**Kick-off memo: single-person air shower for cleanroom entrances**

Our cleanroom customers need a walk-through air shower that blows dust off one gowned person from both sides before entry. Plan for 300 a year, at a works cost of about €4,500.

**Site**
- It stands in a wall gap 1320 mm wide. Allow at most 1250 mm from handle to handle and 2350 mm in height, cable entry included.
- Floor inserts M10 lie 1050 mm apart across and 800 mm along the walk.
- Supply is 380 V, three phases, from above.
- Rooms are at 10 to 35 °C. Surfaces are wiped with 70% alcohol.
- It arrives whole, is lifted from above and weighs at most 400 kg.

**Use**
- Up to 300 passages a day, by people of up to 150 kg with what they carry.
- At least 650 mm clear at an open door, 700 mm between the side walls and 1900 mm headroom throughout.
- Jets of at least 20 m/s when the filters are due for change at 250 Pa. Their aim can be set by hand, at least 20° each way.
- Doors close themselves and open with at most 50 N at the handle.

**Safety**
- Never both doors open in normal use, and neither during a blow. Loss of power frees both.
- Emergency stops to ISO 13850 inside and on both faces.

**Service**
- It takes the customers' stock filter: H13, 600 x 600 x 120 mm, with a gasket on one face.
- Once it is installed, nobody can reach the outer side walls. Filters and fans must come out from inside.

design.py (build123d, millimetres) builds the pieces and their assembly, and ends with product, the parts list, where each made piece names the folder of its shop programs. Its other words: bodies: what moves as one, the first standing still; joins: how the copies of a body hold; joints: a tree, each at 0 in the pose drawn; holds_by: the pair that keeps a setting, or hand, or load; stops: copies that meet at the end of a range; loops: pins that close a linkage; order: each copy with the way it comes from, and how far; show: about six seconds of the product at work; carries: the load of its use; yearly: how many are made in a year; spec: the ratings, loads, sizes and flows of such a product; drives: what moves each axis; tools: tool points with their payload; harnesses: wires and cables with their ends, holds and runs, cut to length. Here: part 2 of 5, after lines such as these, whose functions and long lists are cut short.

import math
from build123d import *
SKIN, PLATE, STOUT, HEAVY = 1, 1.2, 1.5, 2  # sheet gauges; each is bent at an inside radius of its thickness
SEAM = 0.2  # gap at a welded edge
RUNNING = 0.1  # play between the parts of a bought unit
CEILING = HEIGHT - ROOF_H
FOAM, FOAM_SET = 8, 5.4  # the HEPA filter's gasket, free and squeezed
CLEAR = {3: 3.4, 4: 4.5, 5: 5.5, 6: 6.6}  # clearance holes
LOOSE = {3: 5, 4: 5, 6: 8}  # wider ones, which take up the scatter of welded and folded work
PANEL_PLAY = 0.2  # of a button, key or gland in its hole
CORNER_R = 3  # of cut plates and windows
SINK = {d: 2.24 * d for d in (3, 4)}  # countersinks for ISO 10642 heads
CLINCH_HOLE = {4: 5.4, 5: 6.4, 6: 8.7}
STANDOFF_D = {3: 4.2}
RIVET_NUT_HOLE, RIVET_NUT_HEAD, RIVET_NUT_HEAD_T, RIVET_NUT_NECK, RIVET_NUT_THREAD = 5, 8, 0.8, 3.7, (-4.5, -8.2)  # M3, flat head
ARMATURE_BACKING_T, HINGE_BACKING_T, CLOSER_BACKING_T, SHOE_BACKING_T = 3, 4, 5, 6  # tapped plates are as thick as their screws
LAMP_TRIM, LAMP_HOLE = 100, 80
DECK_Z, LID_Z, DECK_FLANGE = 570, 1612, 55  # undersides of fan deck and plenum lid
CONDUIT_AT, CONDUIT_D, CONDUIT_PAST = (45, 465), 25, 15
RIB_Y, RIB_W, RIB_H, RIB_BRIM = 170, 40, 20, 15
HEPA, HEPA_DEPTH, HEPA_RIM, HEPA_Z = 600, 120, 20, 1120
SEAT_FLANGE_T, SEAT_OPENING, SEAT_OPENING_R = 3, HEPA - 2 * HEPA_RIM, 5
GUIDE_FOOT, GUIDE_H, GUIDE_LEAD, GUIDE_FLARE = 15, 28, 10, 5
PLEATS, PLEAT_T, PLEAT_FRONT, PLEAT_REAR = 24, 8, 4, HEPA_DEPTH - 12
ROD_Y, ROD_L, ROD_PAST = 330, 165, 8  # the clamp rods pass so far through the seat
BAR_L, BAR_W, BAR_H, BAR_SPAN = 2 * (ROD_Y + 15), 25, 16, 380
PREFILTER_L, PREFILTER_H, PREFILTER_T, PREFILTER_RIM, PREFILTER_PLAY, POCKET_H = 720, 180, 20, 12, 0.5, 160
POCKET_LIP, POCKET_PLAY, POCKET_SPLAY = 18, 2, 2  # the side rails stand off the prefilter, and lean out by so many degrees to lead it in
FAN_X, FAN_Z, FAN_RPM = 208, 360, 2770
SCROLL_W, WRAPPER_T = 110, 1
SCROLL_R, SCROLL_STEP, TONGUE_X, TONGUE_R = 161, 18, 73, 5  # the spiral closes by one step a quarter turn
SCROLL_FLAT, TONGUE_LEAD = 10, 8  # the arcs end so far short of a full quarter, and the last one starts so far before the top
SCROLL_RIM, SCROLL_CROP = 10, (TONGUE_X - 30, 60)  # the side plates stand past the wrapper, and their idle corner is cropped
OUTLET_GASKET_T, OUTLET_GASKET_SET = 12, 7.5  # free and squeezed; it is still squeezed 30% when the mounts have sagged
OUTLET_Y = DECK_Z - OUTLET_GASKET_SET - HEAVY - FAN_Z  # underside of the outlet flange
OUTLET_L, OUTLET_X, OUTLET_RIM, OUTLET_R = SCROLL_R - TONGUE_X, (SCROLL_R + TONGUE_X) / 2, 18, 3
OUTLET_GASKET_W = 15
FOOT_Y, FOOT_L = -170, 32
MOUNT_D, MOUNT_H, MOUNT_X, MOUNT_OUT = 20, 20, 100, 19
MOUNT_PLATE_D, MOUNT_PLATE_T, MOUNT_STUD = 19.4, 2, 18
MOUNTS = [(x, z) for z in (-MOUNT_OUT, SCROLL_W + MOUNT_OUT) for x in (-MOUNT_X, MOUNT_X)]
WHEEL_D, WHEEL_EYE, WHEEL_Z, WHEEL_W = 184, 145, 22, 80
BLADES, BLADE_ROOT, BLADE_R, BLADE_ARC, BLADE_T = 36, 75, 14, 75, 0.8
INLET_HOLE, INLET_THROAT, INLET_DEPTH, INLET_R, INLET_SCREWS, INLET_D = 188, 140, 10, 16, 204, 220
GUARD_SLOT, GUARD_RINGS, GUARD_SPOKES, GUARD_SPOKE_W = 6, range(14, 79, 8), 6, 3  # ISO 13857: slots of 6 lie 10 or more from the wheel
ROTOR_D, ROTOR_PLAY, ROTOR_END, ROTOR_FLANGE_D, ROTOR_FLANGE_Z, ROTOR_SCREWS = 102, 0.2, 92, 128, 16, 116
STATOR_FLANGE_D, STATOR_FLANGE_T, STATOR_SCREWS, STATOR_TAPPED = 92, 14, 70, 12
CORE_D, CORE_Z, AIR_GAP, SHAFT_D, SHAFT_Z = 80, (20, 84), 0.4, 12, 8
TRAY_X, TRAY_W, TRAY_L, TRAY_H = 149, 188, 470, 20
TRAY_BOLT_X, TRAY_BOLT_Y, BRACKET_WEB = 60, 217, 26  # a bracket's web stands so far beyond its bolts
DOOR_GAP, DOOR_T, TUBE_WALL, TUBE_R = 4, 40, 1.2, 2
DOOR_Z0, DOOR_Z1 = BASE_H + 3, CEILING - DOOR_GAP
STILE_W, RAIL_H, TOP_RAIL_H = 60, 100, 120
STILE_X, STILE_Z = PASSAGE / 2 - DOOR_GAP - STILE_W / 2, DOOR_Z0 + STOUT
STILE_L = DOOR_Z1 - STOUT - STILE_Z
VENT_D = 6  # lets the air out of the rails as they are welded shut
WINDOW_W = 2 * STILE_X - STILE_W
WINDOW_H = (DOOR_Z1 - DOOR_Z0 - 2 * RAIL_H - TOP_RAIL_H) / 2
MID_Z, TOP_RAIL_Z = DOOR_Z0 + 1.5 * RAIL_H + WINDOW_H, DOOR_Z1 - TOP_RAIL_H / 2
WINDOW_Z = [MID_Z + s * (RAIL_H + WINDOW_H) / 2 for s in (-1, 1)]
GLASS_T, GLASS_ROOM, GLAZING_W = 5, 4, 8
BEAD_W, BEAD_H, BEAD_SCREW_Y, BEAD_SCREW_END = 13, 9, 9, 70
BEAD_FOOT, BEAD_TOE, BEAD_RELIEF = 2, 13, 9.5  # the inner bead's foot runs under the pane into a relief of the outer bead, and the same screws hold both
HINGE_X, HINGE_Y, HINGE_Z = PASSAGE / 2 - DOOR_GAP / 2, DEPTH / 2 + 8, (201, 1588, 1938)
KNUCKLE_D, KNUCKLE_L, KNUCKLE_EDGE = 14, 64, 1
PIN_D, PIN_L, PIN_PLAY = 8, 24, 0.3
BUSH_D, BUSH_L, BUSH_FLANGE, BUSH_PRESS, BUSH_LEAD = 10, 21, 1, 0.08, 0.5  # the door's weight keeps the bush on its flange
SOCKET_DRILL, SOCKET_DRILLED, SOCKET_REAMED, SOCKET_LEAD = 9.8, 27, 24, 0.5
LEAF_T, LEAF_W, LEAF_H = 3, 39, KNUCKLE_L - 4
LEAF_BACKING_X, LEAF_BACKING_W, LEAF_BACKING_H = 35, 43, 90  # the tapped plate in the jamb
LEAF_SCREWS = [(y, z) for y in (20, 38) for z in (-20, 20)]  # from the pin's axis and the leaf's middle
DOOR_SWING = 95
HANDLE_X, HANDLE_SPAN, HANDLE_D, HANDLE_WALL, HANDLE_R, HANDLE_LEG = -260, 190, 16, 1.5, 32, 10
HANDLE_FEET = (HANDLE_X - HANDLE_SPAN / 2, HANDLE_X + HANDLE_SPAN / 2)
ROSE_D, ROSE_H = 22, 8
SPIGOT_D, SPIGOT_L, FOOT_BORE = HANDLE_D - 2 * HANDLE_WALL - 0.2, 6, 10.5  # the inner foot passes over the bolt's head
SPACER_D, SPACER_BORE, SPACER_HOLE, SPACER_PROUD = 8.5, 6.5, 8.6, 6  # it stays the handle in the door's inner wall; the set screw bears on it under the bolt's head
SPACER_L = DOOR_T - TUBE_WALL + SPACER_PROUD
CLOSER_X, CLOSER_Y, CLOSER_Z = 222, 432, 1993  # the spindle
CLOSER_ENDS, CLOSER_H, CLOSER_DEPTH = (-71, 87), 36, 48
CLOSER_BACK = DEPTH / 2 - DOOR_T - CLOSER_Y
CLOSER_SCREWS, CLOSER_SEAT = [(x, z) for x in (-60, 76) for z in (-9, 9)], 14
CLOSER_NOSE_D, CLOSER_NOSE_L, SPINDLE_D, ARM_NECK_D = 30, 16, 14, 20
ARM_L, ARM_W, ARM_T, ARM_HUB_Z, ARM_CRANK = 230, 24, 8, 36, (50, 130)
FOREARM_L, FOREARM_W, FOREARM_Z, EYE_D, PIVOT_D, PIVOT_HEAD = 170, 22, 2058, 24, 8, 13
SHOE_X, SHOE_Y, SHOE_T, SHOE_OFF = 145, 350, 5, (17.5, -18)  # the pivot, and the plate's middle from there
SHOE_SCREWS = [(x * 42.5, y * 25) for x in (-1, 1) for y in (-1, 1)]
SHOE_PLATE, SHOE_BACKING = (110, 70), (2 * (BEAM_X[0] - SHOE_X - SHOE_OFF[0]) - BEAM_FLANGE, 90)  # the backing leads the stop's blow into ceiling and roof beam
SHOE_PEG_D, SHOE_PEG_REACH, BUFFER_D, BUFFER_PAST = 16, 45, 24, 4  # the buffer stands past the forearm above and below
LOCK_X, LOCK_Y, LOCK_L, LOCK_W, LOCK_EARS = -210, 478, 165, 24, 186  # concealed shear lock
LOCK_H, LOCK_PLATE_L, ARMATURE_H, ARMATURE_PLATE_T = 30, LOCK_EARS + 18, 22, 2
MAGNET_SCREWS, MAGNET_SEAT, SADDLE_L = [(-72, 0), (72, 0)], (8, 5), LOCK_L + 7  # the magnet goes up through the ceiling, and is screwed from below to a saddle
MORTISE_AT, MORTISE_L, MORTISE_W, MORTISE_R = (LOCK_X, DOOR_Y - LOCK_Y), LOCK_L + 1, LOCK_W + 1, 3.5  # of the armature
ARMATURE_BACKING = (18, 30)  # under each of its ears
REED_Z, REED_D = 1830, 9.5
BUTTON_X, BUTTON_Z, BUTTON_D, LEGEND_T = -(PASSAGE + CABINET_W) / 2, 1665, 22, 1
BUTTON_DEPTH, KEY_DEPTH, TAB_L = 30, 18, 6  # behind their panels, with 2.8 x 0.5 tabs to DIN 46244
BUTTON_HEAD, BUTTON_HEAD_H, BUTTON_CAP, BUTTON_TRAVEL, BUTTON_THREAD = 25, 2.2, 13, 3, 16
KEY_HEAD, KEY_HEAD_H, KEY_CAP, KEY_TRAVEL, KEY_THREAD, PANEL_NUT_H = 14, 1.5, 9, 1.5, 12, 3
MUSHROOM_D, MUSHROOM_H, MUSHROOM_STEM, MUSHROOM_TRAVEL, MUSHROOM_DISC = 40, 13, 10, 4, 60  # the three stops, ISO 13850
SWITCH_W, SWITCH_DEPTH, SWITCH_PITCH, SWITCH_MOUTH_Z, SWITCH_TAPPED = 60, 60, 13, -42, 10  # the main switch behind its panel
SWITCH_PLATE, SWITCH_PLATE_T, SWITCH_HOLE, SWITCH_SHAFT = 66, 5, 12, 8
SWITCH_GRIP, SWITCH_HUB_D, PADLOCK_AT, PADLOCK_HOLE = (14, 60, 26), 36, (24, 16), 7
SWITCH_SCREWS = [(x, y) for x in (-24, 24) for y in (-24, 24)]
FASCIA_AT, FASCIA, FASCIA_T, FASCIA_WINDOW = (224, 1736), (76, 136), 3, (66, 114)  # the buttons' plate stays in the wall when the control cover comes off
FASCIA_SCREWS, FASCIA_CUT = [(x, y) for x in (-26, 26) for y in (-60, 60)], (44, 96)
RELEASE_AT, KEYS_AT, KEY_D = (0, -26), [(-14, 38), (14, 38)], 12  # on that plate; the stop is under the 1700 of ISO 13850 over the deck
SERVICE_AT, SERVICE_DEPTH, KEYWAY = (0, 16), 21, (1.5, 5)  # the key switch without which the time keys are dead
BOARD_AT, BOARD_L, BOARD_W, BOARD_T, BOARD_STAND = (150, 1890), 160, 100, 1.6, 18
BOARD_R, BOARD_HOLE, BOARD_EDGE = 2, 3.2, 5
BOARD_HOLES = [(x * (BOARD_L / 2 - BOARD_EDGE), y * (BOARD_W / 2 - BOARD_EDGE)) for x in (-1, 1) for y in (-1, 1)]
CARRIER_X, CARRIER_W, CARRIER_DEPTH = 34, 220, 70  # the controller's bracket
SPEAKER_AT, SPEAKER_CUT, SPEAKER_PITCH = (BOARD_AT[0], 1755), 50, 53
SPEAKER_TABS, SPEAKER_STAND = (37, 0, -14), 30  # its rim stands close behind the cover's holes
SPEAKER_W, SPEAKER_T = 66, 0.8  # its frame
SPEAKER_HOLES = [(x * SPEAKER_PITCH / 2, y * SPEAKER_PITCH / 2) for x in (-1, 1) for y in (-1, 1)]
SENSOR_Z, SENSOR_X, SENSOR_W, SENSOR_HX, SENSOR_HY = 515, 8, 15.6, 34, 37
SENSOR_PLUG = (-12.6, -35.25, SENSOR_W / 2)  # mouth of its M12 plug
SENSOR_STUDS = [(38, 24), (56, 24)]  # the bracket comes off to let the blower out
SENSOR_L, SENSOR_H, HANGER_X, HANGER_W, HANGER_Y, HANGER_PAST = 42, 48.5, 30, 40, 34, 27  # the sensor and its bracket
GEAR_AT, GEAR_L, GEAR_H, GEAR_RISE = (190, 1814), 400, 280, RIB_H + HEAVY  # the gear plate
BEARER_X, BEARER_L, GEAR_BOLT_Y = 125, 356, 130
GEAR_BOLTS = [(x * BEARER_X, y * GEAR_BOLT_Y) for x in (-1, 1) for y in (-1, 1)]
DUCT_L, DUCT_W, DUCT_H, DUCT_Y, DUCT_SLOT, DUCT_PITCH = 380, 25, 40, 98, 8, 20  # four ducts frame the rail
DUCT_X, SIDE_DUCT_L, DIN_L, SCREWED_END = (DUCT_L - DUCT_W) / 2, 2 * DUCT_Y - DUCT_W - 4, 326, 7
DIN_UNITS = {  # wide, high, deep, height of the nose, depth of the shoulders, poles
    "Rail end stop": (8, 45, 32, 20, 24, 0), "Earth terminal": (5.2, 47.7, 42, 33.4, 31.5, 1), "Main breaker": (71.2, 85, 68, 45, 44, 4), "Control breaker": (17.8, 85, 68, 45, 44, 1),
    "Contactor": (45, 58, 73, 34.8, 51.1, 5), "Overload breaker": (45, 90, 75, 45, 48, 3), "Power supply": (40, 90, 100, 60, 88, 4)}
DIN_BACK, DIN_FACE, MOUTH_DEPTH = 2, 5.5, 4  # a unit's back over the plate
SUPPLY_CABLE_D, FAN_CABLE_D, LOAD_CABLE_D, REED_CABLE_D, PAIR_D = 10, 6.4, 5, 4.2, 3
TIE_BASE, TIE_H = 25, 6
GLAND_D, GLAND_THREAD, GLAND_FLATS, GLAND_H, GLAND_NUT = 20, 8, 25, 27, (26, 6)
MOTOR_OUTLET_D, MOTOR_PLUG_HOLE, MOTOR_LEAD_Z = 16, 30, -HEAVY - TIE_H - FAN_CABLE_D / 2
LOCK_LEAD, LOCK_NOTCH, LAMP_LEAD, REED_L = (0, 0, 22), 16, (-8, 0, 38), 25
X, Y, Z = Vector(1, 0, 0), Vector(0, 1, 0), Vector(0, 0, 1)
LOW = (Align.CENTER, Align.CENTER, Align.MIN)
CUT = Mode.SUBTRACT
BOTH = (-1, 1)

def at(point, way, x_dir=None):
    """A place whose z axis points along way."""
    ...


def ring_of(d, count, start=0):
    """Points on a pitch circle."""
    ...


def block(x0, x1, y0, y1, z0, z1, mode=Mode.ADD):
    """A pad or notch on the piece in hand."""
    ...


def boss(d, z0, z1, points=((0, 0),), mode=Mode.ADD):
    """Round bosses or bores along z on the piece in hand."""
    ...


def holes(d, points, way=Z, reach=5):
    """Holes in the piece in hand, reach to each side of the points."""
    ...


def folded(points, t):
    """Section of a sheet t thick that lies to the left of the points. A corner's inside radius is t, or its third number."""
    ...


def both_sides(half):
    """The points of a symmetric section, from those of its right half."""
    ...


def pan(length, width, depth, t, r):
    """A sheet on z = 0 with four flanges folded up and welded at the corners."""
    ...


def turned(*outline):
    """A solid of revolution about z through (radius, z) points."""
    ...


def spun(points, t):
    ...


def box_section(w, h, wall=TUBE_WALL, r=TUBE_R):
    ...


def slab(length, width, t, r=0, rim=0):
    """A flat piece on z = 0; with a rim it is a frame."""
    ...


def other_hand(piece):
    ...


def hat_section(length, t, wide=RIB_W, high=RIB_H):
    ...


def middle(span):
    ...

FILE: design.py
def make_hepa_pack():
    """The pleated paper, potted in its frame; one pleat in five is drawn"""
    clear = HEPA - 2 * HEAVY
    folds = [(clear * (k / (2 * PLEATS) - 0.5), PLEAT_REAR if k % 2 else PLEAT_FRONT) for k in range(2 * PLEATS + 1)]
    with BuildPart() as pack:
        with BuildSketch(Plane.XZ):
            Polygon(*folds, *[(x, z + PLEAT_T) for x, z in reversed(folds)], align=None)
        extrude(amount=clear / 2, both=True)
    return pack.part


def make_hepa_gasket():
    return slab(HEPA - 5, HEPA - 5, FOAM, rim=HEPA_RIM - 5)


def make_filter_guide():
    """A flared angle that leads the filter onto its seat and stiffens the seat's edge."""
    with BuildPart() as guide:
        extrude(Plane.YZ * folded([(GUIDE_FLARE, GUIDE_H + GUIDE_LEAD), (0, GUIDE_H), (0, 0), (GUIDE_FOOT, 0)], PLATE), SEAT_OPENING / 2, both=True)
    return guide.part


def make_filter_clamp_bar():
    with BuildPart() as bar:
        extrude(Plane.YZ * folded(both_sides([(BAR_W / 2, 0), (BAR_W / 2, BAR_H)]), HEAVY), BAR_L / 2, both=True)
        holes(CLEAR[6], [(s * ROD_Y, 0) for s in BOTH])
    return bar.part


def make_prefilter_frame():
    with BuildPart() as frame:
        add(slab(PREFILTER_L, PREFILTER_H, PREFILTER_T, rim=PREFILTER_RIM))
        fillet(frame.faces().sort_by(Axis.Z)[-1].outer_wire().edges(), 1.5)
        add(make_prefilter_fleece(), mode=CUT)
    return frame.part


def make_prefilter_fleece():
    with BuildPart() as fleece:
        with Locations((0, 0, 1)):
            Box(PREFILTER_L - 2, PREFILTER_H - 2, PREFILTER_T - 2, align=LOW)
    return fleece.part


def prefilter_rail(length):
    """A Z section of the pocket that the prefilter drops into; the filter lies at -y."""
    high = PREFILTER_T + PREFILTER_PLAY
    with BuildPart() as rail:
        extrude(Plane.YZ * folded([(-POCKET_LIP, high), (0, high), (0, 0), (RIB_BRIM, 0)], SKIN), length / 2, both=True)
    return rail.part


def make_prefilter_bottom_rail():
    return prefilter_rail(PREFILTER_L - 2 * POCKET_LIP)


def make_prefilter_side_rail():
    return prefilter_rail(POCKET_H)


# ======================================================================== Blowers
STATOR_SCREWS_AT, ROTOR_SCREWS_AT, INLET_SCREWS_AT = ring_of(STATOR_SCREWS, 4, 45), ring_of(ROTOR_SCREWS, 4), ring_of(INLET_SCREWS, 4, 30)


def make_scroll_wrapper():
    """Four rolled arcs from the outlet round to the tongue."""
    right, bottom, left, top = (SCROLL_R - k * SCROLL_STEP for k in range(4))
    radii = [r - SCROLL_FLAT for r in (right, bottom, left, top)]
    shoulder = radii[3] * math.tan(math.radians(22.5)) - TONGUE_LEAD  # where the last arc's tangents meet
    spiral = [(right, OUTLET_Y), (right, -bottom, radii[0]), (-left, -bottom, radii[1]), (-left, top, radii[2]), (shoulder, top, radii[3]),
              (TONGUE_X, top + shoulder - TONGUE_X, TONGUE_R), (TONGUE_X, OUTLET_Y)]
    with BuildPart() as wrapper:
        extrude(folded(spiral, WRAPPER_T), SCROLL_W, dir=Z)
    return wrapper.part


def scroll_plate(section):
    """A side of the scroll with its foot."""
    left, right = 2 * SCROLL_STEP - SCROLL_R - SCROLL_RIM, SCROLL_R + SCROLL_RIM
    with BuildPart() as plate:
        extrude(Plane.YZ.offset(left) * folded(section, HEAVY), right - left, dir=X)
        with BuildSketch():
            Polygon((left, SCROLL_CROP[1]), (SCROLL_CROP[0], OUTLET_Y), (left, OUTLET_Y), align=None)
        extrude(amount=5, both=True, mode=CUT)
    return plate.part


def make_scroll_motor_plate():
    with BuildPart() as plate:
        add(scroll_plate([(OUTLET_Y, 0), (FOOT_Y, 0), (FOOT_Y, -FOOT_L)]))
        holes(CLEAR[6], [(x, FOOT_Y, z) for x, z in MOUNTS[:2]], Y)
        holes(CLEAR[6], STATOR_SCREWS_AT)
        holes(MOTOR_PLUG_HOLE, [(0, 0)])  # the motor's cable and its plug
    return plate.part


def make_scroll_inlet_plate():
    with BuildPart() as plate:
        add(scroll_plate([(FOOT_Y, FOOT_L), (FOOT_Y, 0), (OUTLET_Y, 0)]))
        holes(CLEAR[6], [(x, FOOT_Y, z - SCROLL_W) for x, z in MOUNTS[2:]], Y)
        holes(INLET_HOLE, [(0, 0)])  # the wheel goes in here
        holes(CLINCH_HOLE[4], INLET_SCREWS_AT)
    return plate.part


def make_outlet_flange():
    return slab(OUTLET_L + 2 * OUTLET_RIM, SCROLL_W + 2 * OUTLET_RIM, HEAVY, OUTLET_R, OUTLET_RIM)


def make_outlet_gasket():
    return slab(OUTLET_L + 2 * OUTLET_GASKET_W, SCROLL_W + 2 * OUTLET_GASKET_W, OUTLET_GASKET_T, OUTLET_R, OUTLET_GASKET_W)


def make_inlet_ring():
    with BuildPart() as ring:
        add(spun([(INLET_THROAT / 2, -INLET_DEPTH), (INLET_THROAT / 2 + INLET_DEPTH, 0, INLET_R), (INLET_D / 2, 0)], WRAPPER_T))
        boss(INLET_THROAT, -INLET_DEPTH, 0, mode=CUT)
        holes(CLEAR[4], INLET_SCREWS_AT)
    return ring.part


def make_inlet_guard():
    """Keeps fingers out of the wheel while the return panel is off for washing the prefilter."""
    with BuildPart() as guard:
        with BuildSketch():
            Circle(INLET_D / 2)
            for r in GUARD_RINGS:
                land = math.degrees(math.asin((GUARD_SLOT + GUARD_SPOKE_W) / 2 / r))
                with BuildLine(mode=Mode.PRIVATE):
                    arc = CenterArc((0, 0), r, land, 360 / GUARD_SPOKES - 2 * land)
                with PolarLocations(0, GUARD_SPOKES):
                    SlotArc(arc, GUARD_SLOT, mode=CUT)
        extrude(amount=HEAVY)
        holes(CLEAR[4], INLET_SCREWS_AT)
    return guard.part


def blade_section(play=0):
    """A forward-curved blade: it leaves its root, the origin, along +x and curls toward +y."""
    mean = BLADE_R + BLADE_T / 2
    over = math.degrees(play / mean)
    with BuildSketch() as section:
        with BuildLine():
            arcs = [CenterArc((0, mean), mean + s * (BLADE_T / 2 + play), -90 - over, BLADE_ARC + 2 * over) for s in BOTH]
            for end in (0, 1):
                Line(arcs[0] @ end, arcs[1] @ end)
        make_face()
    return section.sketch


def make_wheel_blade():
    with BuildPart() as blade:
        extrude(blade_section(), WHEEL_W, dir=Z)
    return blade.part


def slotted_disc(bore):
    slot = blade_section(SEAM)
    with BuildPart() as disc:
        with BuildSketch():
            Circle(WHEEL_D / 2)
            Circle(bore / 2, mode=CUT)
            with PolarLocations(BLADE_ROOT, BLADES):
                add(slot, mode=CUT)
        extrude(amount=PLATE)
    return disc.part


def make_wheel_disc():
    with BuildPart() as disc:
        add(slotted_disc(ROTOR_D + ROTOR_PLAY))  # centred on the rotor
        holes(CLEAR[4], ROTOR_SCREWS_AT)
    return disc.part


def make_wheel_ring():
    return slotted_disc(WHEEL_EYE)


def make_fan_motor_stator():
    """Flange, cable outlet, bearing tube and wound core of the external-rotor motor."""
    with BuildPart() as stator:
        boss(STATOR_FLANGE_D, 0, STATOR_FLANGE_T)
        boss(MOTOR_OUTLET_D, MOTOR_LEAD_Z - 6, 0)
        boss(CORE_D / 2, STATOR_FLANGE_T, CORE_Z[0])
        boss(CORE_D, *CORE_Z)
        boss(SHAFT_D + RUNNING, SHAFT_Z, CORE_Z[1], mode=CUT)
        boss(6, 0, STATOR_TAPPED, STATOR_SCREWS_AT, CUT)  # M6
    return stator.part


def make_fan_motor_rotor():
    """The bell with the wheel's flange, and the shaft in it."""
    with BuildPart() as rotor:
        boss(ROTOR_D, ROTOR_FLANGE_Z, ROTOR_END)
        chamfer(rotor.edges().sort_by(Axis.Z)[-1], 10)
        boss(ROTOR_FLANGE_D, ROTOR_FLANGE_Z, WHEEL_Z)
        boss(CORE_D + 2 * AIR_GAP, ROTOR_FLANGE_Z, CORE_Z[1] + 2, mode=CUT)
        boss(SHAFT_D, SHAFT_Z + RUNNING, ROTOR_END)
        boss(4, ROTOR_FLANGE_Z, WHEEL_Z, ROTOR_SCREWS_AT, CUT)  # M4
    return rotor.part


def make_fan_tray():
    """Face on z = 0; it is fitted with its flanges down, and slides on those at its ends. The corners stay open."""
    with BuildPart() as tray:
        add(pan(TRAY_W, TRAY_L, TRAY_H, HEAVY, HEAVY))
        holes(CLEAR[6], [(FAN_X - z - TRAY_X, x) for x, z in MOUNTS])
        holes(CLINCH_HOLE[6], [(x * TRAY_BOLT_X, y * TRAY_BOLT_Y) for x in BOTH for y in BOTH])
    return tray.part


def make_mount_stud_plate():
    with BuildPart() as plate:
        boss(MOUNT_PLATE_D, 0, MOUNT_PLATE_T)
        boss(6, -MOUNT_STUD, 0)  # M6
        chamfer(plate.edges().sort_by(Axis.Z)[0], 0.7)
    return plate.part


def make_mount_rubber():
    with BuildPart() as rubber:
        boss(MOUNT_D, MOUNT_PLATE_T, MOUNT_H - MOUNT_PLATE_T)
    return rubber.part


# ======================================================================== Doors: the entry door's pieces have the booth at +y
def bead_screws(length):
    return [k * (length / 2 - BEAD_SCREW_END) for k in (-1, 0, 1)]


def stile_screws(window_side):
    return [(window_side * STILE_W / 2, -BEAD_SCREW_Y, z + dz - STILE_Z) for z in WINDOW_Z for dz in bead_screws(WINDOW_H)]


def stile_vents(window_side):
    return [(window_side * STILE_W / 2, 0, z - STILE_Z) for z in (DOOR_Z0 + RAIL_H / 2, MID_Z, TOP_RAIL_Z)]


def rail_screws(z):
    return [(x, -BEAD_SCREW_Y, z) for x in bead_screws(WINDOW_W)]


STILE_HANDLE_AT, RAIL_HANDLE_AT = (HANDLE_FEET[0] + STILE_X, MID_Z - STILE_Z), (HANDLE_FEET[1], 0)
REED_MAGNET_AT = (-STILE_W / 2, 0, REED_Z - STILE_Z)
CLOSER_HOLES = [(CLOSER_X + x, DOOR_T / 2, CLOSER_Z + z - TOP_RAIL_Z) for x, z in CLOSER_SCREWS]
ARMATURE_SCREWS = [(MORTISE_AT[0] + s * LOCK_EARS / 2, MORTISE_AT[1], TOP_RAIL_H / 2) for s in BOTH]


def handle_holes(x, z):
    holes(CLEAR[6], [(x, -DOOR_T / 2, z)], Y)
    holes(SPACER_HOLE, [(x, DOOR_T / 2, z)], Y)


def stile(window_side):
    with BuildPart() as tube:
        extrude(box_section(STILE_W, DOOR_T), STILE_L)
        holes(RIVET_NUT_HOLE, stile_screws(window_side), X)
        holes(VENT_D, stile_vents(window_side), X)
    return tube.part


def make_entry_hinge_stile():
    return stile(-1)


def make_exit_hinge_stile():
    return other_hand(make_entry_hinge_stile())


def make_entry_lock_stile():
    with BuildPart() as tube:
        add(stile(1))
        handle_holes(*STILE_HANDLE_AT)
        holes(REED_D, [REED_MAGNET_AT], X)
    return tube.part


def make_exit_lock_stile():
    return other_hand(make_entry_lock_stile())


def make_stile_cap():
    return slab(STILE_W, DOOR_T, STOUT, TUBE_R)


def door_rail(high, window_sides):
    with BuildPart() as tube:
        extrude(Plane.YZ * box_section(DOOR_T, high), WINDOW_W / 2, both=True)
        holes(RIVET_NUT_HOLE, [p for s in window_sides for p in rail_screws(s * high / 2)])
    return tube.part


def make_bottom_rail():
    return door_rail(RAIL_H, [1])


def make_middle_rail():
    with BuildPart() as tube:
        add(door_rail(RAIL_H, BOTH))
        handle_holes(*RAIL_HANDLE_AT)
    return tube.part


def make_entry_top_rail():
    with BuildPart() as tube:
        add(door_rail(TOP_RAIL_H, [-1]))
        holes(CLEAR[5], CLOSER_HOLES, Y)
        with BuildSketch(Plane.XY.offset(TOP_RAIL_H / 2)):
            with Locations(MORTISE_AT):
                RectangleRounded(MORTISE_L, MORTISE_W, MORTISE_R)
        extrude(amount=-TUBE_WALL, mode=CUT)
        holes(CLEAR[3], ARMATURE_SCREWS)
    return tube.part


def make_exit_top_rail():
    return other_hand(make_entry_top_rail())


def make_closer_backing_plate():
    with BuildPart() as plate:
        with Locations((middle(CLOSER_ENDS), 0)):
            add(slab(CLOSER_ENDS[1] - CLOSER_ENDS[0], CLOSER_H, CLOSER_BACKING_T, CORNER_R))
        holes(5, CLOSER_SCREWS)  # M5
    return plate.part


def make_armature_backing_plate():
    with BuildPart() as plate:
        add(slab(*ARMATURE_BACKING, ARMATURE_BACKING_T, CORNER_R))
        holes(3, [(0, 0)])  # M3
    return plate.part


def make_pane():
    return slab(WINDOW_W - 2 * GLASS_ROOM, WINDOW_H - 2 * GLASS_ROOM, GLASS_T)


def mitred(section, length):
    """A profile along x that lies on z = 0 in a window's opening, mitred at both ends."""
    with BuildPart() as strip:
        with BuildSketch(Plane.YZ):
            Polygon(*section, align=None)
        extrude(amount=length / 2, both=True)
        for s in BOTH:
            split(bisect_by=Plane(origin=(s * length / 2, 0, 0), z_dir=(s, 0, 1)), keep=Keep.BOTTOM)
    return strip.part


BEAD_FACE = [(GLAZING_W / 2 + y, z) for y, z in ((BEAD_W, 0), (BEAD_W, BEAD_H - 5), (BEAD_W - 3, BEAD_H), (0, BEAD_H), (0, BEAD_FOOT))]
OUTER_BEAD = [*BEAD_FACE, *[(GLAZING_W / 2 + BEAD_RELIEF, z) for z in (BEAD_FOOT, 0)]]
INNER_BEAD = [*BEAD_FACE, (-BEAD_TOE, BEAD_FOOT), (-BEAD_TOE, RIVET_NUT_HEAD_T), (-GLAZING_W / 2, RIVET_NUT_HEAD_T), (-GLAZING_W / 2, 0)]
GLAZING = both_sides([(GLAZING_W / 2 + 0.25, BEAD_FOOT), (GLAZING_W / 2 + 0.25, BEAD_H), (GLASS_T / 2, BEAD_H), (GLASS_T / 2, GLASS_ROOM)])  # the beads squeeze it


def footed_bead(length):
    with BuildPart() as bead:
        add(mitred(INNER_BEAD, length))
        holes(CLEAR[3], [(x, -BEAD_SCREW_Y) for x in bead_screws(length)])
    return bead.part


def screwed_bead(length):
    with BuildPart() as bead:
        add(mitred(OUTER_BEAD, length))
        with Locations(*[(x, BEAD_SCREW_Y, BEAD_H) for x in bead_screws(length)]):
            CounterSinkHole(CLEAR[3] / 2, SINK[3] / 2, counter_sink_angle=90)
    return bead.part


def make_outer_cross_bead():
    return screwed_bead(WINDOW_W)


def make_outer_upright_bead():
    return screwed_bead(WINDOW_H)


def make_inner_cross_bead():
    return footed_bead(WINDOW_W)


def make_inner_upright_bead():
    return footed_bead(WINDOW_H)


def make_cross_glazing_strip():
    return mitred(GLAZING, WINDOW_W)


def make_upright_glazing_strip():
    return mitred(GLAZING, WINDOW_H)


# Turned outlines, (radius, z), from the small end
PIN_OUTLINE = [(PIN_D / 2 - 1, PIN_L), ((PIN_D - PIN_PLAY) / 2, PIN_L - 1.5), ((PIN_D - PIN_PLAY) / 2, 0), (KNUCKLE_D / 2, 0)]
KNUCKLE_END = [(KNUCKLE_D / 2 - KNUCKLE_EDGE, KNUCKLE_L), (KNUCKLE_D / 2, KNUCKLE_L - KNUCKLE_EDGE)]
BUSH_OUTLINE = [(BUSH_D / 2 - 0.3, BUSH_L), ((BUSH_D + BUSH_PRESS) / 2, BUSH_L - 1), ((BUSH_D + BUSH_PRESS) / 2, BUSH_FLANGE), (KNUCKLE_D / 2 - 0.2, BUSH_FLANGE), (KNUCKLE_D / 2 - 0.2, 0)]
FOOT_OUTLINE = [(SPIGOT_D / 2 - 0.4, ROSE_H + SPIGOT_L), (SPIGOT_D / 2, ROSE_H + SPIGOT_L - 0.4), (SPIGOT_D / 2, ROSE_H), (ROSE_D / 2 - 1, ROSE_H), (ROSE_D / 2, ROSE_H - 1), (ROSE_D / 2, 0)]


def make_hinge_pin():
    """The lower knuckle, with the pin rising from z = 0."""
    return turned((0, -KNUCKLE_L), *[(r, -z) for r, z in KNUCKLE_END], *reversed(PIN_OUTLINE), (0, PIN_L))


def make_hinge_socket():
    """The upper knuckle, reamed for the bush."""
    bore, drill = BUSH_D / 2, SOCKET_DRILL / 2
    return turned((bore + SOCKET_LEAD, 0), (KNUCKLE_D / 2, 0), *reversed(KNUCKLE_END), (0, KNUCKLE_L),
                  (0, SOCKET_DRILLED + 0.3 * SOCKET_DRILL), (drill, SOCKET_DRILLED), (drill, SOCKET_REAMED), (bore, SOCKET_REAMED), (bore, SOCKET_LEAD))


def make_hinge_bush():
    bore = PIN_D / 2
    return turned((bore + BUSH_LEAD, 0), *reversed(BUSH_OUTLINE), (bore, BUSH_L), (bore, BUSH_LEAD))


def make_door_hinge_leaf():
    """x runs from the pin's axis into the door's gap."""
    with BuildPart() as leaf:
        with Locations(((KNUCKLE_D + LEAF_W) / 2, 0)):
            add(slab(LEAF_W, LEAF_H, LEAF_T, 1))
    return leaf.part


def make_jamb_hinge_leaf():
    with BuildPart() as leaf:
        add(make_door_hinge_leaf())
        with Locations(*[(x, y, LEAF_T) for x, y in LEAF_SCREWS]):
            CounterSinkHole(CLEAR[4] / 2, SINK[4] / 2, counter_sink_angle=90)
    return leaf.part


def make_hinge_backing_plate():
    with BuildPart() as plate:
        with Locations((LEAF_BACKING_X, 0)):
            add(slab(LEAF_BACKING_W, LEAF_BACKING_H, HINGE_BACKING_T, CORNER_R))
        holes(4, LEAF_SCREWS)  # M4
    return plate.part


def make_handle():
    half, high = HANDLE_SPAN / 2, HANDLE_LEG + HANDLE_R
    with BuildPart() as handle:
        with BuildLine(Plane.XZ) as path:
            FilletPolyline((-half, 0), (-half, high), (half, high), (half, 0), radius=HANDLE_R)
        with BuildSketch():
            with Locations((-half, 0)):
                Circle(HANDLE_D / 2)
                Circle(HANDLE_D / 2 - HANDLE_WALL, mode=CUT)
        sweep(path=path.line)
    return handle.part


def handle_foot(bore):
    """A rose with a spigot that is welded into the handle's end."""
    return turned((bore / 2, 0), *reversed(FOOT_OUTLINE), (bore / 2, ROSE_H + SPIGOT_L))


def make_outer_handle_foot():
    return handle_foot(6)  # M6


def make_inner_handle_foot():
    with BuildPart() as foot:
        add(handle_foot(FOOT_BORE))
        holes(4, [(ROSE_D / 2, 0, ROSE_H / 2)], X, ROSE_D / 2 - 2)  # M4
    return foot.part


def make_handle_spacer():
    return turned((SPACER_BORE / 2, 0), (SPACER_D / 2, 0), (SPACER_D / 2, SPACER_L), (SPACER_BORE / 2, SPACER_L))


def closer_linkage(swing):
    """Directions of the entry closer's arm from its spindle, and of the forearm from the shoe, with the door so far open."""
    hinge, shoe = Vector(HINGE_X, -HINGE_Y), Vector(SHOE_X, -SHOE_Y)
    spindle = hinge + (Vector(CLOSER_X, -CLOSER_Y) - hinge).rotate(Axis.Z, swing)
    span = shoe - spindle
    arm = math.atan2(span.Y, span.X) + math.acos((ARM_L ** 2 + span.length ** 2 - FOREARM_L ** 2) / (2 * ARM_L * span.length))
    forearm = spindle + Vector(math.cos(arm), math.sin(arm)) * ARM_L - shoe
    return math.degrees(arm), math.degrees(math.atan2(forearm.Y, forearm.X))


ARM_ANGLE, FOREARM_ANGLE = closer_linkage(0)
PEG = Vector(SHOE_PEG_REACH, (FOREARM_W + BUFFER_D) / 2).rotate(Axis.Z, closer_linkage(DOOR_SWING)[1])  # from the entry shoe's pivot


def make_closer_body():
    """The spindle is the z axis, the door lies at -y."""
    with BuildPart() as body:
        block(*CLOSER_ENDS, -CLOSER_BACK, CLOSER_DEPTH - CLOSER_BACK, -CLOSER_H / 2, CLOSER_H / 2)
        fillet(body.edges().filter_by(Axis.X).group_by(Axis.Y)[-1], 3)
        with Locations(at((CLOSER_ENDS[0], 0, 0), -X)):
            Cylinder(CLOSER_NOSE_D / 2, CLOSER_NOSE_L, align=LOW)  # end of the spring's tube
        holes(6, [(CLOSER_ENDS[0] - CLOSER_NOSE_L, 0, s * SPINDLE_D / 2) for s in BOTH], X, 3)  # the two speed valves
        holes(SPINDLE_D + RUNNING, [(0, 0)], Z, CLOSER_H)
        holes(CLEAR[5], [(x, 0, z) for x, z in CLOSER_SCREWS], Y, CLOSER_DEPTH)
        holes(9.5, [(x, CLOSER_DEPTH - CLOSER_BACK, z) for x, z in CLOSER_SCREWS], Y, CLOSER_DEPTH - CLOSER_SEAT)
    return body.part

def make_closer_arm():
    """The pinion with its cap, and the cranked arm with the elbow's pin."""
    end, elbow = CLOSER_H / 2 + RUNNING, FOREARM_Z - CLOSER_Z - RUNNING
    under, over = elbow - ARM_T - 2, elbow + ARM_T + 2 * RUNNING
    with BuildPart() as arm:
        boss(SPINDLE_D, -end, end)
        add(turned((0, -end - 13), (12, -end - 13), (17, -end - 6), (17, -end), (0, -end)))  # cap over the idle end
        boss(ARM_NECK_D, end, ARM_HUB_Z)
        boss(2 * SPINDLE_D, ARM_HUB_Z - 4, ARM_HUB_Z + ARM_T + 2)
        boss(12, ARM_HUB_Z, ARM_HUB_Z + 2 * ARM_T)  # head of the arm's screw
        extrude(Plane.XZ * folded([(0, ARM_HUB_Z), (ARM_CRANK[0], ARM_HUB_Z), (ARM_CRANK[1], under), (ARM_L, under)], ARM_T), ARM_W / 2, both=True)
        boss(EYE_D + 2, under - 1, elbow, [(ARM_L, 0)])
        boss(PIVOT_D, elbow, over, [(ARM_L, 0)])
        boss(PIVOT_HEAD, over, over + 1.3, [(ARM_L, 0)])
    return arm.part


def make_closer_forearm():
    eyes = [(0, 0), (FOREARM_L, 0)]
    with BuildPart() as forearm:
        block(0, FOREARM_L, -FOREARM_W / 2, FOREARM_W / 2, 0, ARM_T)
        boss(EYE_D, 0, ARM_T, eyes)
        boss(PIVOT_D + RUNNING, 0, ARM_T, eyes, CUT)
    return forearm.part


def make_entry_closer_shoe():
    """Hangs from the ceiling, z = 0, with the forearm's pivot and the peg that stops it."""
    drop = FOREARM_Z - CEILING
    with BuildPart() as shoe:
        with Locations((*SHOE_OFF, -SHOE_T)):
            add(slab(*SHOE_PLATE, SHOE_T, 8))
            holes(CLEAR[6], SHOE_SCREWS, Z, 2 * SHOE_T)
        boss(EYE_D, -SHOE_T, drop + ARM_T + RUNNING)
        boss(PIVOT_D, -SHOE_T, drop - RUNNING)
        boss(PIVOT_HEAD, drop - RUNNING, drop - 2)
        boss(SHOE_PEG_D, -SHOE_T, drop - BUFFER_PAST, [(PEG.X, PEG.Y)])
    return shoe.part


def make_exit_closer_shoe():
    return other_hand(make_entry_closer_shoe())


def make_closer_buffer():
    with BuildPart() as buffer:
        boss(BUFFER_D, -BUFFER_PAST, ARM_T + BUFFER_PAST)
        boss(SHOE_PEG_D, -BUFFER_PAST, ARM_T + BUFFER_PAST, mode=CUT)
    return buffer.part


def make_lock_magnet():
    """Its poles lie flush with the ceiling, z = 0. Its lead leaves in a notch, and so passes the mortise with it."""
    with BuildPart() as magnet:
        add(slab(LOCK_L, LOCK_W, LOCK_H, CORNER_R))
        boss(CLEAR[4], 0, LOCK_H, MAGNET_SCREWS, CUT)
        boss(MAGNET_SEAT[0], 0, MAGNET_SEAT[1], MAGNET_SCREWS, CUT)
        block(-LOCK_NOTCH / 2, LOCK_NOTCH / 2, -4, LOCK_W, LOCK_H - LOCK_NOTCH, LOCK_H, CUT)
        with Locations(at(LOCK_LEAD, -Y)):
            Cylinder(4.5, 5, align=LOW)  # bush of the coil's cable
    return magnet.part


def make_lock_armature():
    with BuildPart() as armature:
        add(slab(LOCK_PLATE_L, LOCK_W, ARMATURE_PLATE_T, CORNER_R))
        with Locations((0, 0, -ARMATURE_H)):
            add(slab(LOCK_L, LOCK_W, ARMATURE_H, CORNER_R))
        with Locations(*[(s * LOCK_EARS / 2, 0, ARMATURE_PLATE_T) for s in BOTH]):
            CounterSinkHole(CLEAR[3] / 2, SINK[3] / 2, counter_sink_angle=90)
    return armature.part


def snap_in_sleeve(wall):
    """A flanged barrel with two sprung wings that catch behind a wall."""
    r, catch = REED_D / 2 - 0.1, -wall - 0.1
    with BuildPart() as sleeve:
        add(turned((0, -REED_L), (r - 0.5, -REED_L), (r, 1 - REED_L), (r, 0), (6, 0), (6, 1), (0, 1)))
        for s in BOTH:
            block(s * (r - 1.8), s * 2 * r, -r, r, catch + 0.5, -13, CUT)
            with BuildSketch(Plane.XZ):
                Polygon(*[(s * x, z) for x, z in ((r - 1, catch), (r - 1, -14), (r - 0.3, -14), (r - 0.2, catch - 4), (r + 0.6, catch))], align=None)
            extrude(amount=1.5, both=True)
    return sleeve.part


def make_reed_contact():
    return snap_in_sleeve(SKIN)


def make_reed_magnet():
    return snap_in_sleeve(TUBE_WALL)


# ======================================================================== Electrics
def legend(d):
    with BuildPart() as ring:
        with BuildSketch():
            Circle(d / 2)
            Circle((BUTTON_D + PANEL_PLAY) / 2, mode=CUT)
        extrude(amount=LEGEND_T)
    return ring.part


def make_mushroom_stop_disc():
    return legend(MUSHROOM_DISC)


def button_body(barrel, head, head_h, cap, travel, thread, depth):
    with BuildPart() as body:
        add(turned((0, -depth), (barrel / 2 - 1, -depth), (barrel / 2 - 1, -thread), (barrel / 2, -thread), (barrel / 2, 0), (head / 2, 0), (head / 2, head_h - 0.8), (head / 2 - 0.8, head_h), (0, head_h)))
        boss(cap + 0.2, head_h - 2.6 - travel, head_h, mode=CUT)
        with Locations(*[(s * barrel / 4, 0, -depth - TAB_L / 2) for s in BOTH]):
            Box(0.5, 2.8, TAB_L)
    return body.part


def button_cap(d, head_h):
    return turned((0, head_h - 2.5), (d / 2, head_h - 2.5), (d / 2, head_h), (d / 2 - 0.3, head_h + 0.3), (0, head_h + 0.3))


def make_door_button_body():
    return button_body(BUTTON_D, BUTTON_HEAD, BUTTON_HEAD_H, BUTTON_CAP, BUTTON_TRAVEL, BUTTON_THREAD, BUTTON_DEPTH)


def make_door_button_cap():
    return button_cap(BUTTON_CAP, BUTTON_HEAD_H)


def make_mushroom_stop_body():
    return button_body(BUTTON_D, BUTTON_HEAD, BUTTON_HEAD_H, BUTTON_CAP, MUSHROOM_TRAVEL, BUTTON_THREAD, BUTTON_DEPTH)


def make_mushroom_stop_head():
    with BuildPart() as head:
        boss(MUSHROOM_D, MUSHROOM_STEM, MUSHROOM_STEM + MUSHROOM_H)
        fillet(head.edges().sort_by(Axis.Z)[-1], MUSHROOM_H / 2)
        boss(BUTTON_CAP, BUTTON_HEAD_H - 2.5, MUSHROOM_STEM)
    return head.part


def make_main_switch_body():
    """Lies behind its panel, z = 0, with shrouded terminals for the supply at +y and for the load at -y."""
    with BuildPart() as body:
        with Locations((0, 0, -SWITCH_DEPTH)):
            add(slab(SWITCH_W, SWITCH_W, SWITCH_DEPTH, CORNER_R))
            with GridLocations(SWITCH_PITCH, SWITCH_W - 5 * MOUTH_DEPTH, 4, 2):
                Cylinder(SWITCH_PITCH / 4, 8, mode=CUT)  # wells of the terminal screws
        with Locations((0, 0, SWITCH_MOUTH_Z)):
            with GridLocations(SWITCH_PITCH, SWITCH_W, 4, 2):
                Box(SWITCH_PITCH / 2, 2 * MOUTH_DEPTH, 8, mode=CUT)
        boss(SWITCH_SHAFT + RUNNING, -SWITCH_TAPPED, 0, mode=CUT)
        boss(4, -SWITCH_TAPPED, 0, SWITCH_SCREWS, CUT)  # M4
    return body.part


def make_main_switch_plate():
    """The handle stops on its lug at off, where a padlock passes through both."""
    wide, _, high = SWITCH_GRIP
    reach, z = PADLOCK_AT
    with BuildPart() as plate:
        add(slab(SWITCH_PLATE, SWITCH_PLATE, SWITCH_PLATE_T, CORNER_R))
        block(-reach - PADLOCK_HOLE, PADLOCK_HOLE - reach, -wide / 2 - SWITCH_PLATE_T, -wide / 2, 0, SWITCH_PLATE_T + high)
        holes(PADLOCK_HOLE, [(-reach, 0, SWITCH_PLATE_T + z)], Y, wide)
        boss(SWITCH_SHAFT + RUNNING, 0, SWITCH_PLATE_T, mode=CUT)
        boss(CLEAR[4], 0, SWITCH_PLATE_T, SWITCH_SCREWS, CUT)
    return plate.part


def make_main_switch_handle():
    """Stands upright at on, over the plate's face, z = 0."""
    with BuildPart() as handle:
        with Locations((0, 0, RUNNING)):
            add(slab(*SWITCH_GRIP, CORNER_R))
        boss(SWITCH_HUB_D, RUNNING, SWITCH_PLATE_T)
        boss(SWITCH_SHAFT, -SWITCH_PLATE_T - SWITCH_TAPPED, RUNNING)
        holes(PADLOCK_HOLE, [(0, *PADLOCK_AT)], X, SWITCH_GRIP[0])
    return handle.part


def button_plate_blank():
    with BuildPart() as plate:
        add(slab(*FASCIA, FASCIA_T, CORNER_R))
        holes(BUTTON_D + PANEL_PLAY, [RELEASE_AT])
        holes(KEY_D + PANEL_PLAY, [*KEYS_AT, SERVICE_AT])
    return plate.part


def make_button_plate():
    """Its back lies on z = 0."""
    with BuildPart() as plate:
        add(button_plate_blank())
        with Locations(*[(x, y, FASCIA_T) for x, y in FASCIA_SCREWS]):
            CounterSinkHole(CLEAR[3] / 2, SINK[3] / 2, counter_sink_angle=90)
    return plate.part


def make_time_key_body():
    return button_body(KEY_D, KEY_HEAD, KEY_HEAD_H, KEY_CAP, KEY_TRAVEL, KEY_THREAD, KEY_DEPTH)


def make_time_key_cap():
    return button_cap(KEY_CAP, KEY_HEAD_H)


def make_service_switch_body():
    return button_body(KEY_D, KEY_HEAD, KEY_HEAD_H, KEY_CAP, 0, KEY_THREAD, SERVICE_DEPTH)


def make_service_switch_barrel():
    """At off, with its key taken out."""
    with BuildPart() as barrel:
        add(button_cap(KEY_CAP, KEY_HEAD_H))
        Box(*KEYWAY, 2 * KEY_HEAD_H, align=LOW, mode=CUT)
    return barrel.part


def make_controller_bracket():
    """Stands between the plenum lid and the cabinet's top. Its face lies on z = 0, the board's middle at the origin."""
    low, high = LID_Z + PLATE - BOARD_AT[1], CEILING - PLATE - BOARD_AT[1]
    speaker, buttons = (Vector(p) - Vector(BOARD_AT) for p in (SPEAKER_AT, FASCIA_AT))
    with BuildPart() as bracket:
        with Locations((0, middle((low, high)))):
            add(pan(CARRIER_W, high - low, CARRIER_DEPTH, STOUT, STOUT))
        holes(STANDOFF_D[3], BOARD_HOLES + [speaker + Vector(p) for p in SPEAKER_HOLES] + [buttons + Vector(p) for p in FASCIA_SCREWS])
        holes(SPEAKER_CUT, [speaker])  # for its magnet
        with Locations(buttons):
            add(slab(*FASCIA_CUT, STOUT, CORNER_R), mode=CUT)
    return bracket.part


def make_controller_board():
    with BuildPart() as board:
        add(slab(BOARD_L, BOARD_W, BOARD_T, BOARD_R))
        holes(BOARD_HOLE, BOARD_HOLES)
    return board.part


def make_loudspeaker():
    with BuildPart() as speaker:
        add(slab(SPEAKER_W, SPEAKER_W, SPEAKER_T, 6))
        add(turned((0, -33), (22.5, -33), (22.5, -19), (25.5, -19), (30, 0), (32.5, 0), (32.5, 3.5), (0, 3.5)))  # magnet, basket and rim
        add(turned((0, -12), (6, -13), (9.6, -15.5), (24, 0), (28.5, 0), (28.5, 4), (0, 4)), mode=CUT)  # cone and dust cap
        holes(3.6, SPEAKER_HOLES)
        with Locations(SPEAKER_TABS):
            block(-TAB_L - 8, -TAB_L, -7, 7, -0.75, 0.75)
            with GridLocations(0, 8, 1, 2):
                block(-TAB_L, 0, -0.25, 0.25, -1.4, 1.4)
    return speaker.part


SENSOR_SCREWS = [(SENSOR_X + SENSOR_HX, SENSOR_W / 2, SENSOR_Z - DECK_Z + s * SENSOR_HY / 2) for s in BOTH]


def make_sensor_bracket():
    """Hangs under the fan deck, z = 0, in the cabinet's x and y."""
    with BuildPart() as bracket:
        extrude(Plane.YZ.offset(HANGER_X) * folded([(HANGER_Y, 0), (SENSOR_W / 2, 0), (SENSOR_W / 2, SENSOR_Z - DECK_Z - HANGER_PAST)], HEAVY), HANGER_W, dir=X)
        holes(CLEAR[4], SENSOR_STUDS)
        holes(CLINCH_HOLE[4], SENSOR_SCREWS, Y)
    return bracket.part


def make_light_sensor():
    """It lies on z = 0 and looks to +x."""
    with BuildPart() as sensor:
        with Locations((-SENSOR_L / 2, 0)):
            add(slab(SENSOR_L, SENSOR_H, SENSOR_W, 0.8))
        block(-0.2, 1, -14.5, 14.5, 2, SENSOR_W - 2, CUT)  # lens
        holes(4.2, [(-SENSOR_HX, s * SENSOR_HY / 2) for s in BOTH], Z, 20)
        with Locations(at(SENSOR_PLUG, Y)):
            Cylinder(6, 11, align=LOW)  # M12, IEC 61076-2-101
    return sensor.part


def end_screws(length):
    return [(s * (length / 2 - SCREWED_END), 0) for s in BOTH]


GEAR_SCREWS = [*end_screws(DIN_L), *[(x, s * DUCT_Y) for s in BOTH for x, _ in end_screws(DUCT_L)], *[(s * DUCT_X, y) for s in BOTH for y, _ in end_screws(SIDE_DUCT_L)]]


def make_gear_bearer():
    with BuildPart() as bearer:
        add(hat_section(BEARER_L, STOUT))
        holes(CLINCH_HOLE[6], [(0, s * GEAR_BOLT_Y, RIB_H) for s in BOTH])
    return bearer.part


def make_gear_plate():
    with BuildPart() as plate:
        add(slab(GEAR_L, GEAR_H, HEAVY, CORNER_R))
        holes(LOOSE[6], GEAR_BOLTS)
        holes(CLINCH_HOLE[4], GEAR_SCREWS)
    return plate.part


def make_din_rail():
    """Top-hat rail 35 x 7.5, EN 60715."""
    with BuildPart() as rail:
        extrude(Plane.YZ * folded(both_sides([(13.5, 0, 0.8), (13.5, 6.5, 0.8), (17.5, 6.5)]), 1), DIN_L / 2, both=True)
        holes(CLEAR[4], end_screws(DIN_L))
    return rail.part


def slotted_duct(length):
    """Its fingers end in a bead for the cover."""
    half = DUCT_W / 2
    with BuildPart() as duct:
        with BuildSketch(Plane.YZ):
            Polygon(*both_sides([(half, 0), (half, DUCT_H - 2), (half + 0.6, DUCT_H - 2), (half, DUCT_H), (half - 1, DUCT_H), (half - 1, 1)]), align=None)
        extrude(amount=length / 2, both=True)
        with Locations((0, 0, 8)):
            with GridLocations(DUCT_PITCH, 0, 2 * int((length / 2 - DUCT_W) / DUCT_PITCH) + 1, 1):
                Box(DUCT_SLOT, 2 * DUCT_W, DUCT_H, align=LOW, mode=CUT)
        holes(CLEAR[4], end_screws(length))
    return duct.part


def make_wire_duct():
    with BuildPart() as duct:
        add(slotted_duct(DUCT_L))
        for s in BOTH:  # fingers are broken out where the side ducts meet it
            block(s * (DUCT_L / 2 - DUCT_W - 2), s * DUCT_L, -DUCT_W, 0, 1, DUCT_H, CUT)
    return duct.part


def duct_cover(length):
    half = DUCT_W / 2 + 0.7
    with BuildPart() as cover:
        with BuildSketch(Plane.YZ):
            with Locations((0, DUCT_H)):
                Polygon(*both_sides([(half, 0), (half, -2.1), (half - 0.6, -2.1), (half, -5), (half + 1, -5), (half + 1, 1)]), align=None)
        extrude(amount=length / 2, both=True)
    return cover.part


def mouth_height(kind):
    return DIN_FACE + 0.55 * DIN_UNITS[kind][4]


def din_device(kind, levers=(), lever_w=0):
    """A unit for the 35 mm rail, with terminal mouths at +y and -y, the wells of their screws, and its levers or keys."""
    wide, high, deep, nose, shoulder, poles = DIN_UNITS[kind]
    with BuildPart() as case:
        Box(wide, high, shoulder + DIN_FACE, align=LOW)
        Box(wide, nose, deep + DIN_FACE, align=LOW)
        block(-wide, wide, -16, 16, 0, DIN_FACE, CUT)
        block(-wide, wide, -17.6, 17.6, DIN_FACE - 1.2, DIN_FACE, CUT)
        for x in levers:
            block(x - lever_w / 2, x + lever_w / 2, 0, 8, deep, deep + DIN_FACE + 7)
        if poles:
            mouth = max(4, wide / poles / 2)
            with Locations((0, 0, mouth_height(kind))):
                with GridLocations(wide / poles, high, poles, 2):
                    Box(mouth, 2 * MOUTH_DEPTH, 8, mode=CUT)
            with Locations((0, 0, shoulder + DIN_FACE)):
                with GridLocations(wide / poles, (high + nose) / 2, poles, 2):
                    Cylinder(0.4 * mouth, 8, mode=CUT)
    return case.part


def make_main_breaker():
    return din_device("Main breaker", [0], 64)


def make_control_breaker():
    return din_device("Control breaker", [0], 10)


def make_contactor():
    return din_device("Contactor")


def make_motor_protector():
    return din_device("Overload breaker", [-10, 10], 14)


def make_power_supply():
    return din_device("Power supply")


def make_earth_terminal():
    return din_device("Earth terminal")


def make_rail_end_stop():
    with BuildPart() as stop:
        add(din_device("Rail end stop"))
        holes(4, [(0, 0)], Z, 40)
    return stop.part


def make_tie_mount():
    """A self-adhesive pad; the cable lies along x on its bridge."""
    with BuildPart() as mount:
        add(slab(TIE_BASE, TIE_BASE, 2, 2))
        block(-6, 6, -3, 3, 0, TIE_H)
        block(-3, 3, -3, 3, 2, TIE_H - 1.5, CUT)
    return mount.part


def make_downlight():
    """Trim under the ceiling, z = 0, and heat sink over it."""
    r, z = -LAMP_LEAD[0], LAMP_LEAD[2]  # the cable's outlet
    return turned((36, -3), (LAMP_TRIM / 2 - 3, -3), (LAMP_TRIM / 2, -1), (LAMP_TRIM / 2, 0), (LAMP_HOLE / 2 - 1, 0), (LAMP_HOLE / 2 - 1, 24),
                  (30, z - 4), (r, z - 4), (r, z + 4), (0, z + 4), (0, 0), (36, 0))


def make_downlight_diffuser():
    return turned((0, -2), (36, -2), (36, 0), (0, 0))


def make_downlight_spring():
    with BuildPart() as spring:
        extrude(Plane.XZ * folded([(LAMP_HOLE / 2 - 1, 20), (46, 20), (66, PLATE - 0.3), (74, PLATE - 0.3)], 0.6), 6, both=True)  # presses on the ceiling sheet
    return spring.part


def make_supply_gland():
    with BuildPart() as gland:
        boss(GLAND_D, -GLAND_THREAD, 0)
        chamfer(gland.edges().sort_by(Axis.Z)[0], 0.7)
        boss(GLAND_FLATS, 0, 1)
        add(turned((0, 1), (12, 1), (12, 20), (10.5, 24.5), (7.7, GLAND_H), (0, GLAND_H)))  # neck and dome
        for z, high in ((1, 5.5), (7.5, 10)):  # the body's hexagon and the dome nut's
            with BuildSketch(Plane.XY.offset(z)):
                RegularPolygon(GLAND_FLATS / 2, 6, major_radius=False)
            extrude(amount=high)
        boss(SUPPLY_CABLE_D, -GLAND_THREAD, GLAND_H, mode=CUT)
    return gland.part


def grommet(d, sheet, blind=False):
    hole, bore, rim = d / 2, d / 2 - 4, d / 2 + 2.5
    centre = [(bore, 1.2), (0, 1.2), (0, 2.2)] if blind else [(bore, 2.2)]
    return turned(*centre, (rim, 2.2), (rim, 0), (hole, 0), (hole, -sheet), (rim, -sheet), (rim, -sheet - 2.2), (bore, -sheet - 2.2))


def make_conduit_bush():
    """Two barbs grip the tube's bore."""
    bore = CONDUIT_D / 2 - TUBE_WALL
    barbs = [point for z in (-10, -6) for point in ((bore - 0.3, z), (bore + 0.4, z + 4))]
    return turned((bore - 2, -10), *barbs, (bore, -2), (bore, 0), (bore + 2.5, 0), (bore + 2.5, 3), (bore - 1, 3), (bore - 2, 2))


# ======================================================================== Standard parts
NUTS = {3: (5.5, 2.4), 4: (7, 3.2), 6: (10, 5.2)}  # ISO 4032: across flats, high
WASHERS = {5: (5.3, 10, 1), 6: (6.4, 12, 1.6)}  # ISO 7089
SPRING_WASHERS = {6: (6.8, 11.8, 1.6)}  # DIN 127 B, pressed flat
STUD_FLANGE = 1  # ISO 13918 PT


def screw(d, length, head, key=0, neck=0):
    """A shank below z = neck with a head of that outline, and its hexagon socket."""
    top = head[-1][1]
    with BuildPart() as part:
        add(turned((0, -length), (0.38 * d, -length), (d / 2, 0.12 * d - length), (d / 2, neck), *head, (0, top)))
        if key:
            with BuildSketch(Plane.XY.offset(top)):
                RegularPolygon(key / 2, 6, major_radius=False)
            extrude(amount=-0.4 * d, mode=CUT)
    return part.part


def button_screw(d, length):
    return screw(d, length, [(0.95 * d, 0), (0.95 * d, 0.08 * d), (0.86 * d, 0.22 * d), (0.65 * d, 0.43 * d), (0.39 * d, 0.55 * d)], 0.625 * d)


def cap_screw(d, length):
    head = 0.75 * d + 0.5
    return screw(d, length, [(head, 0), (head, 0.9 * d), (0.9 * head, d)], d - 1)
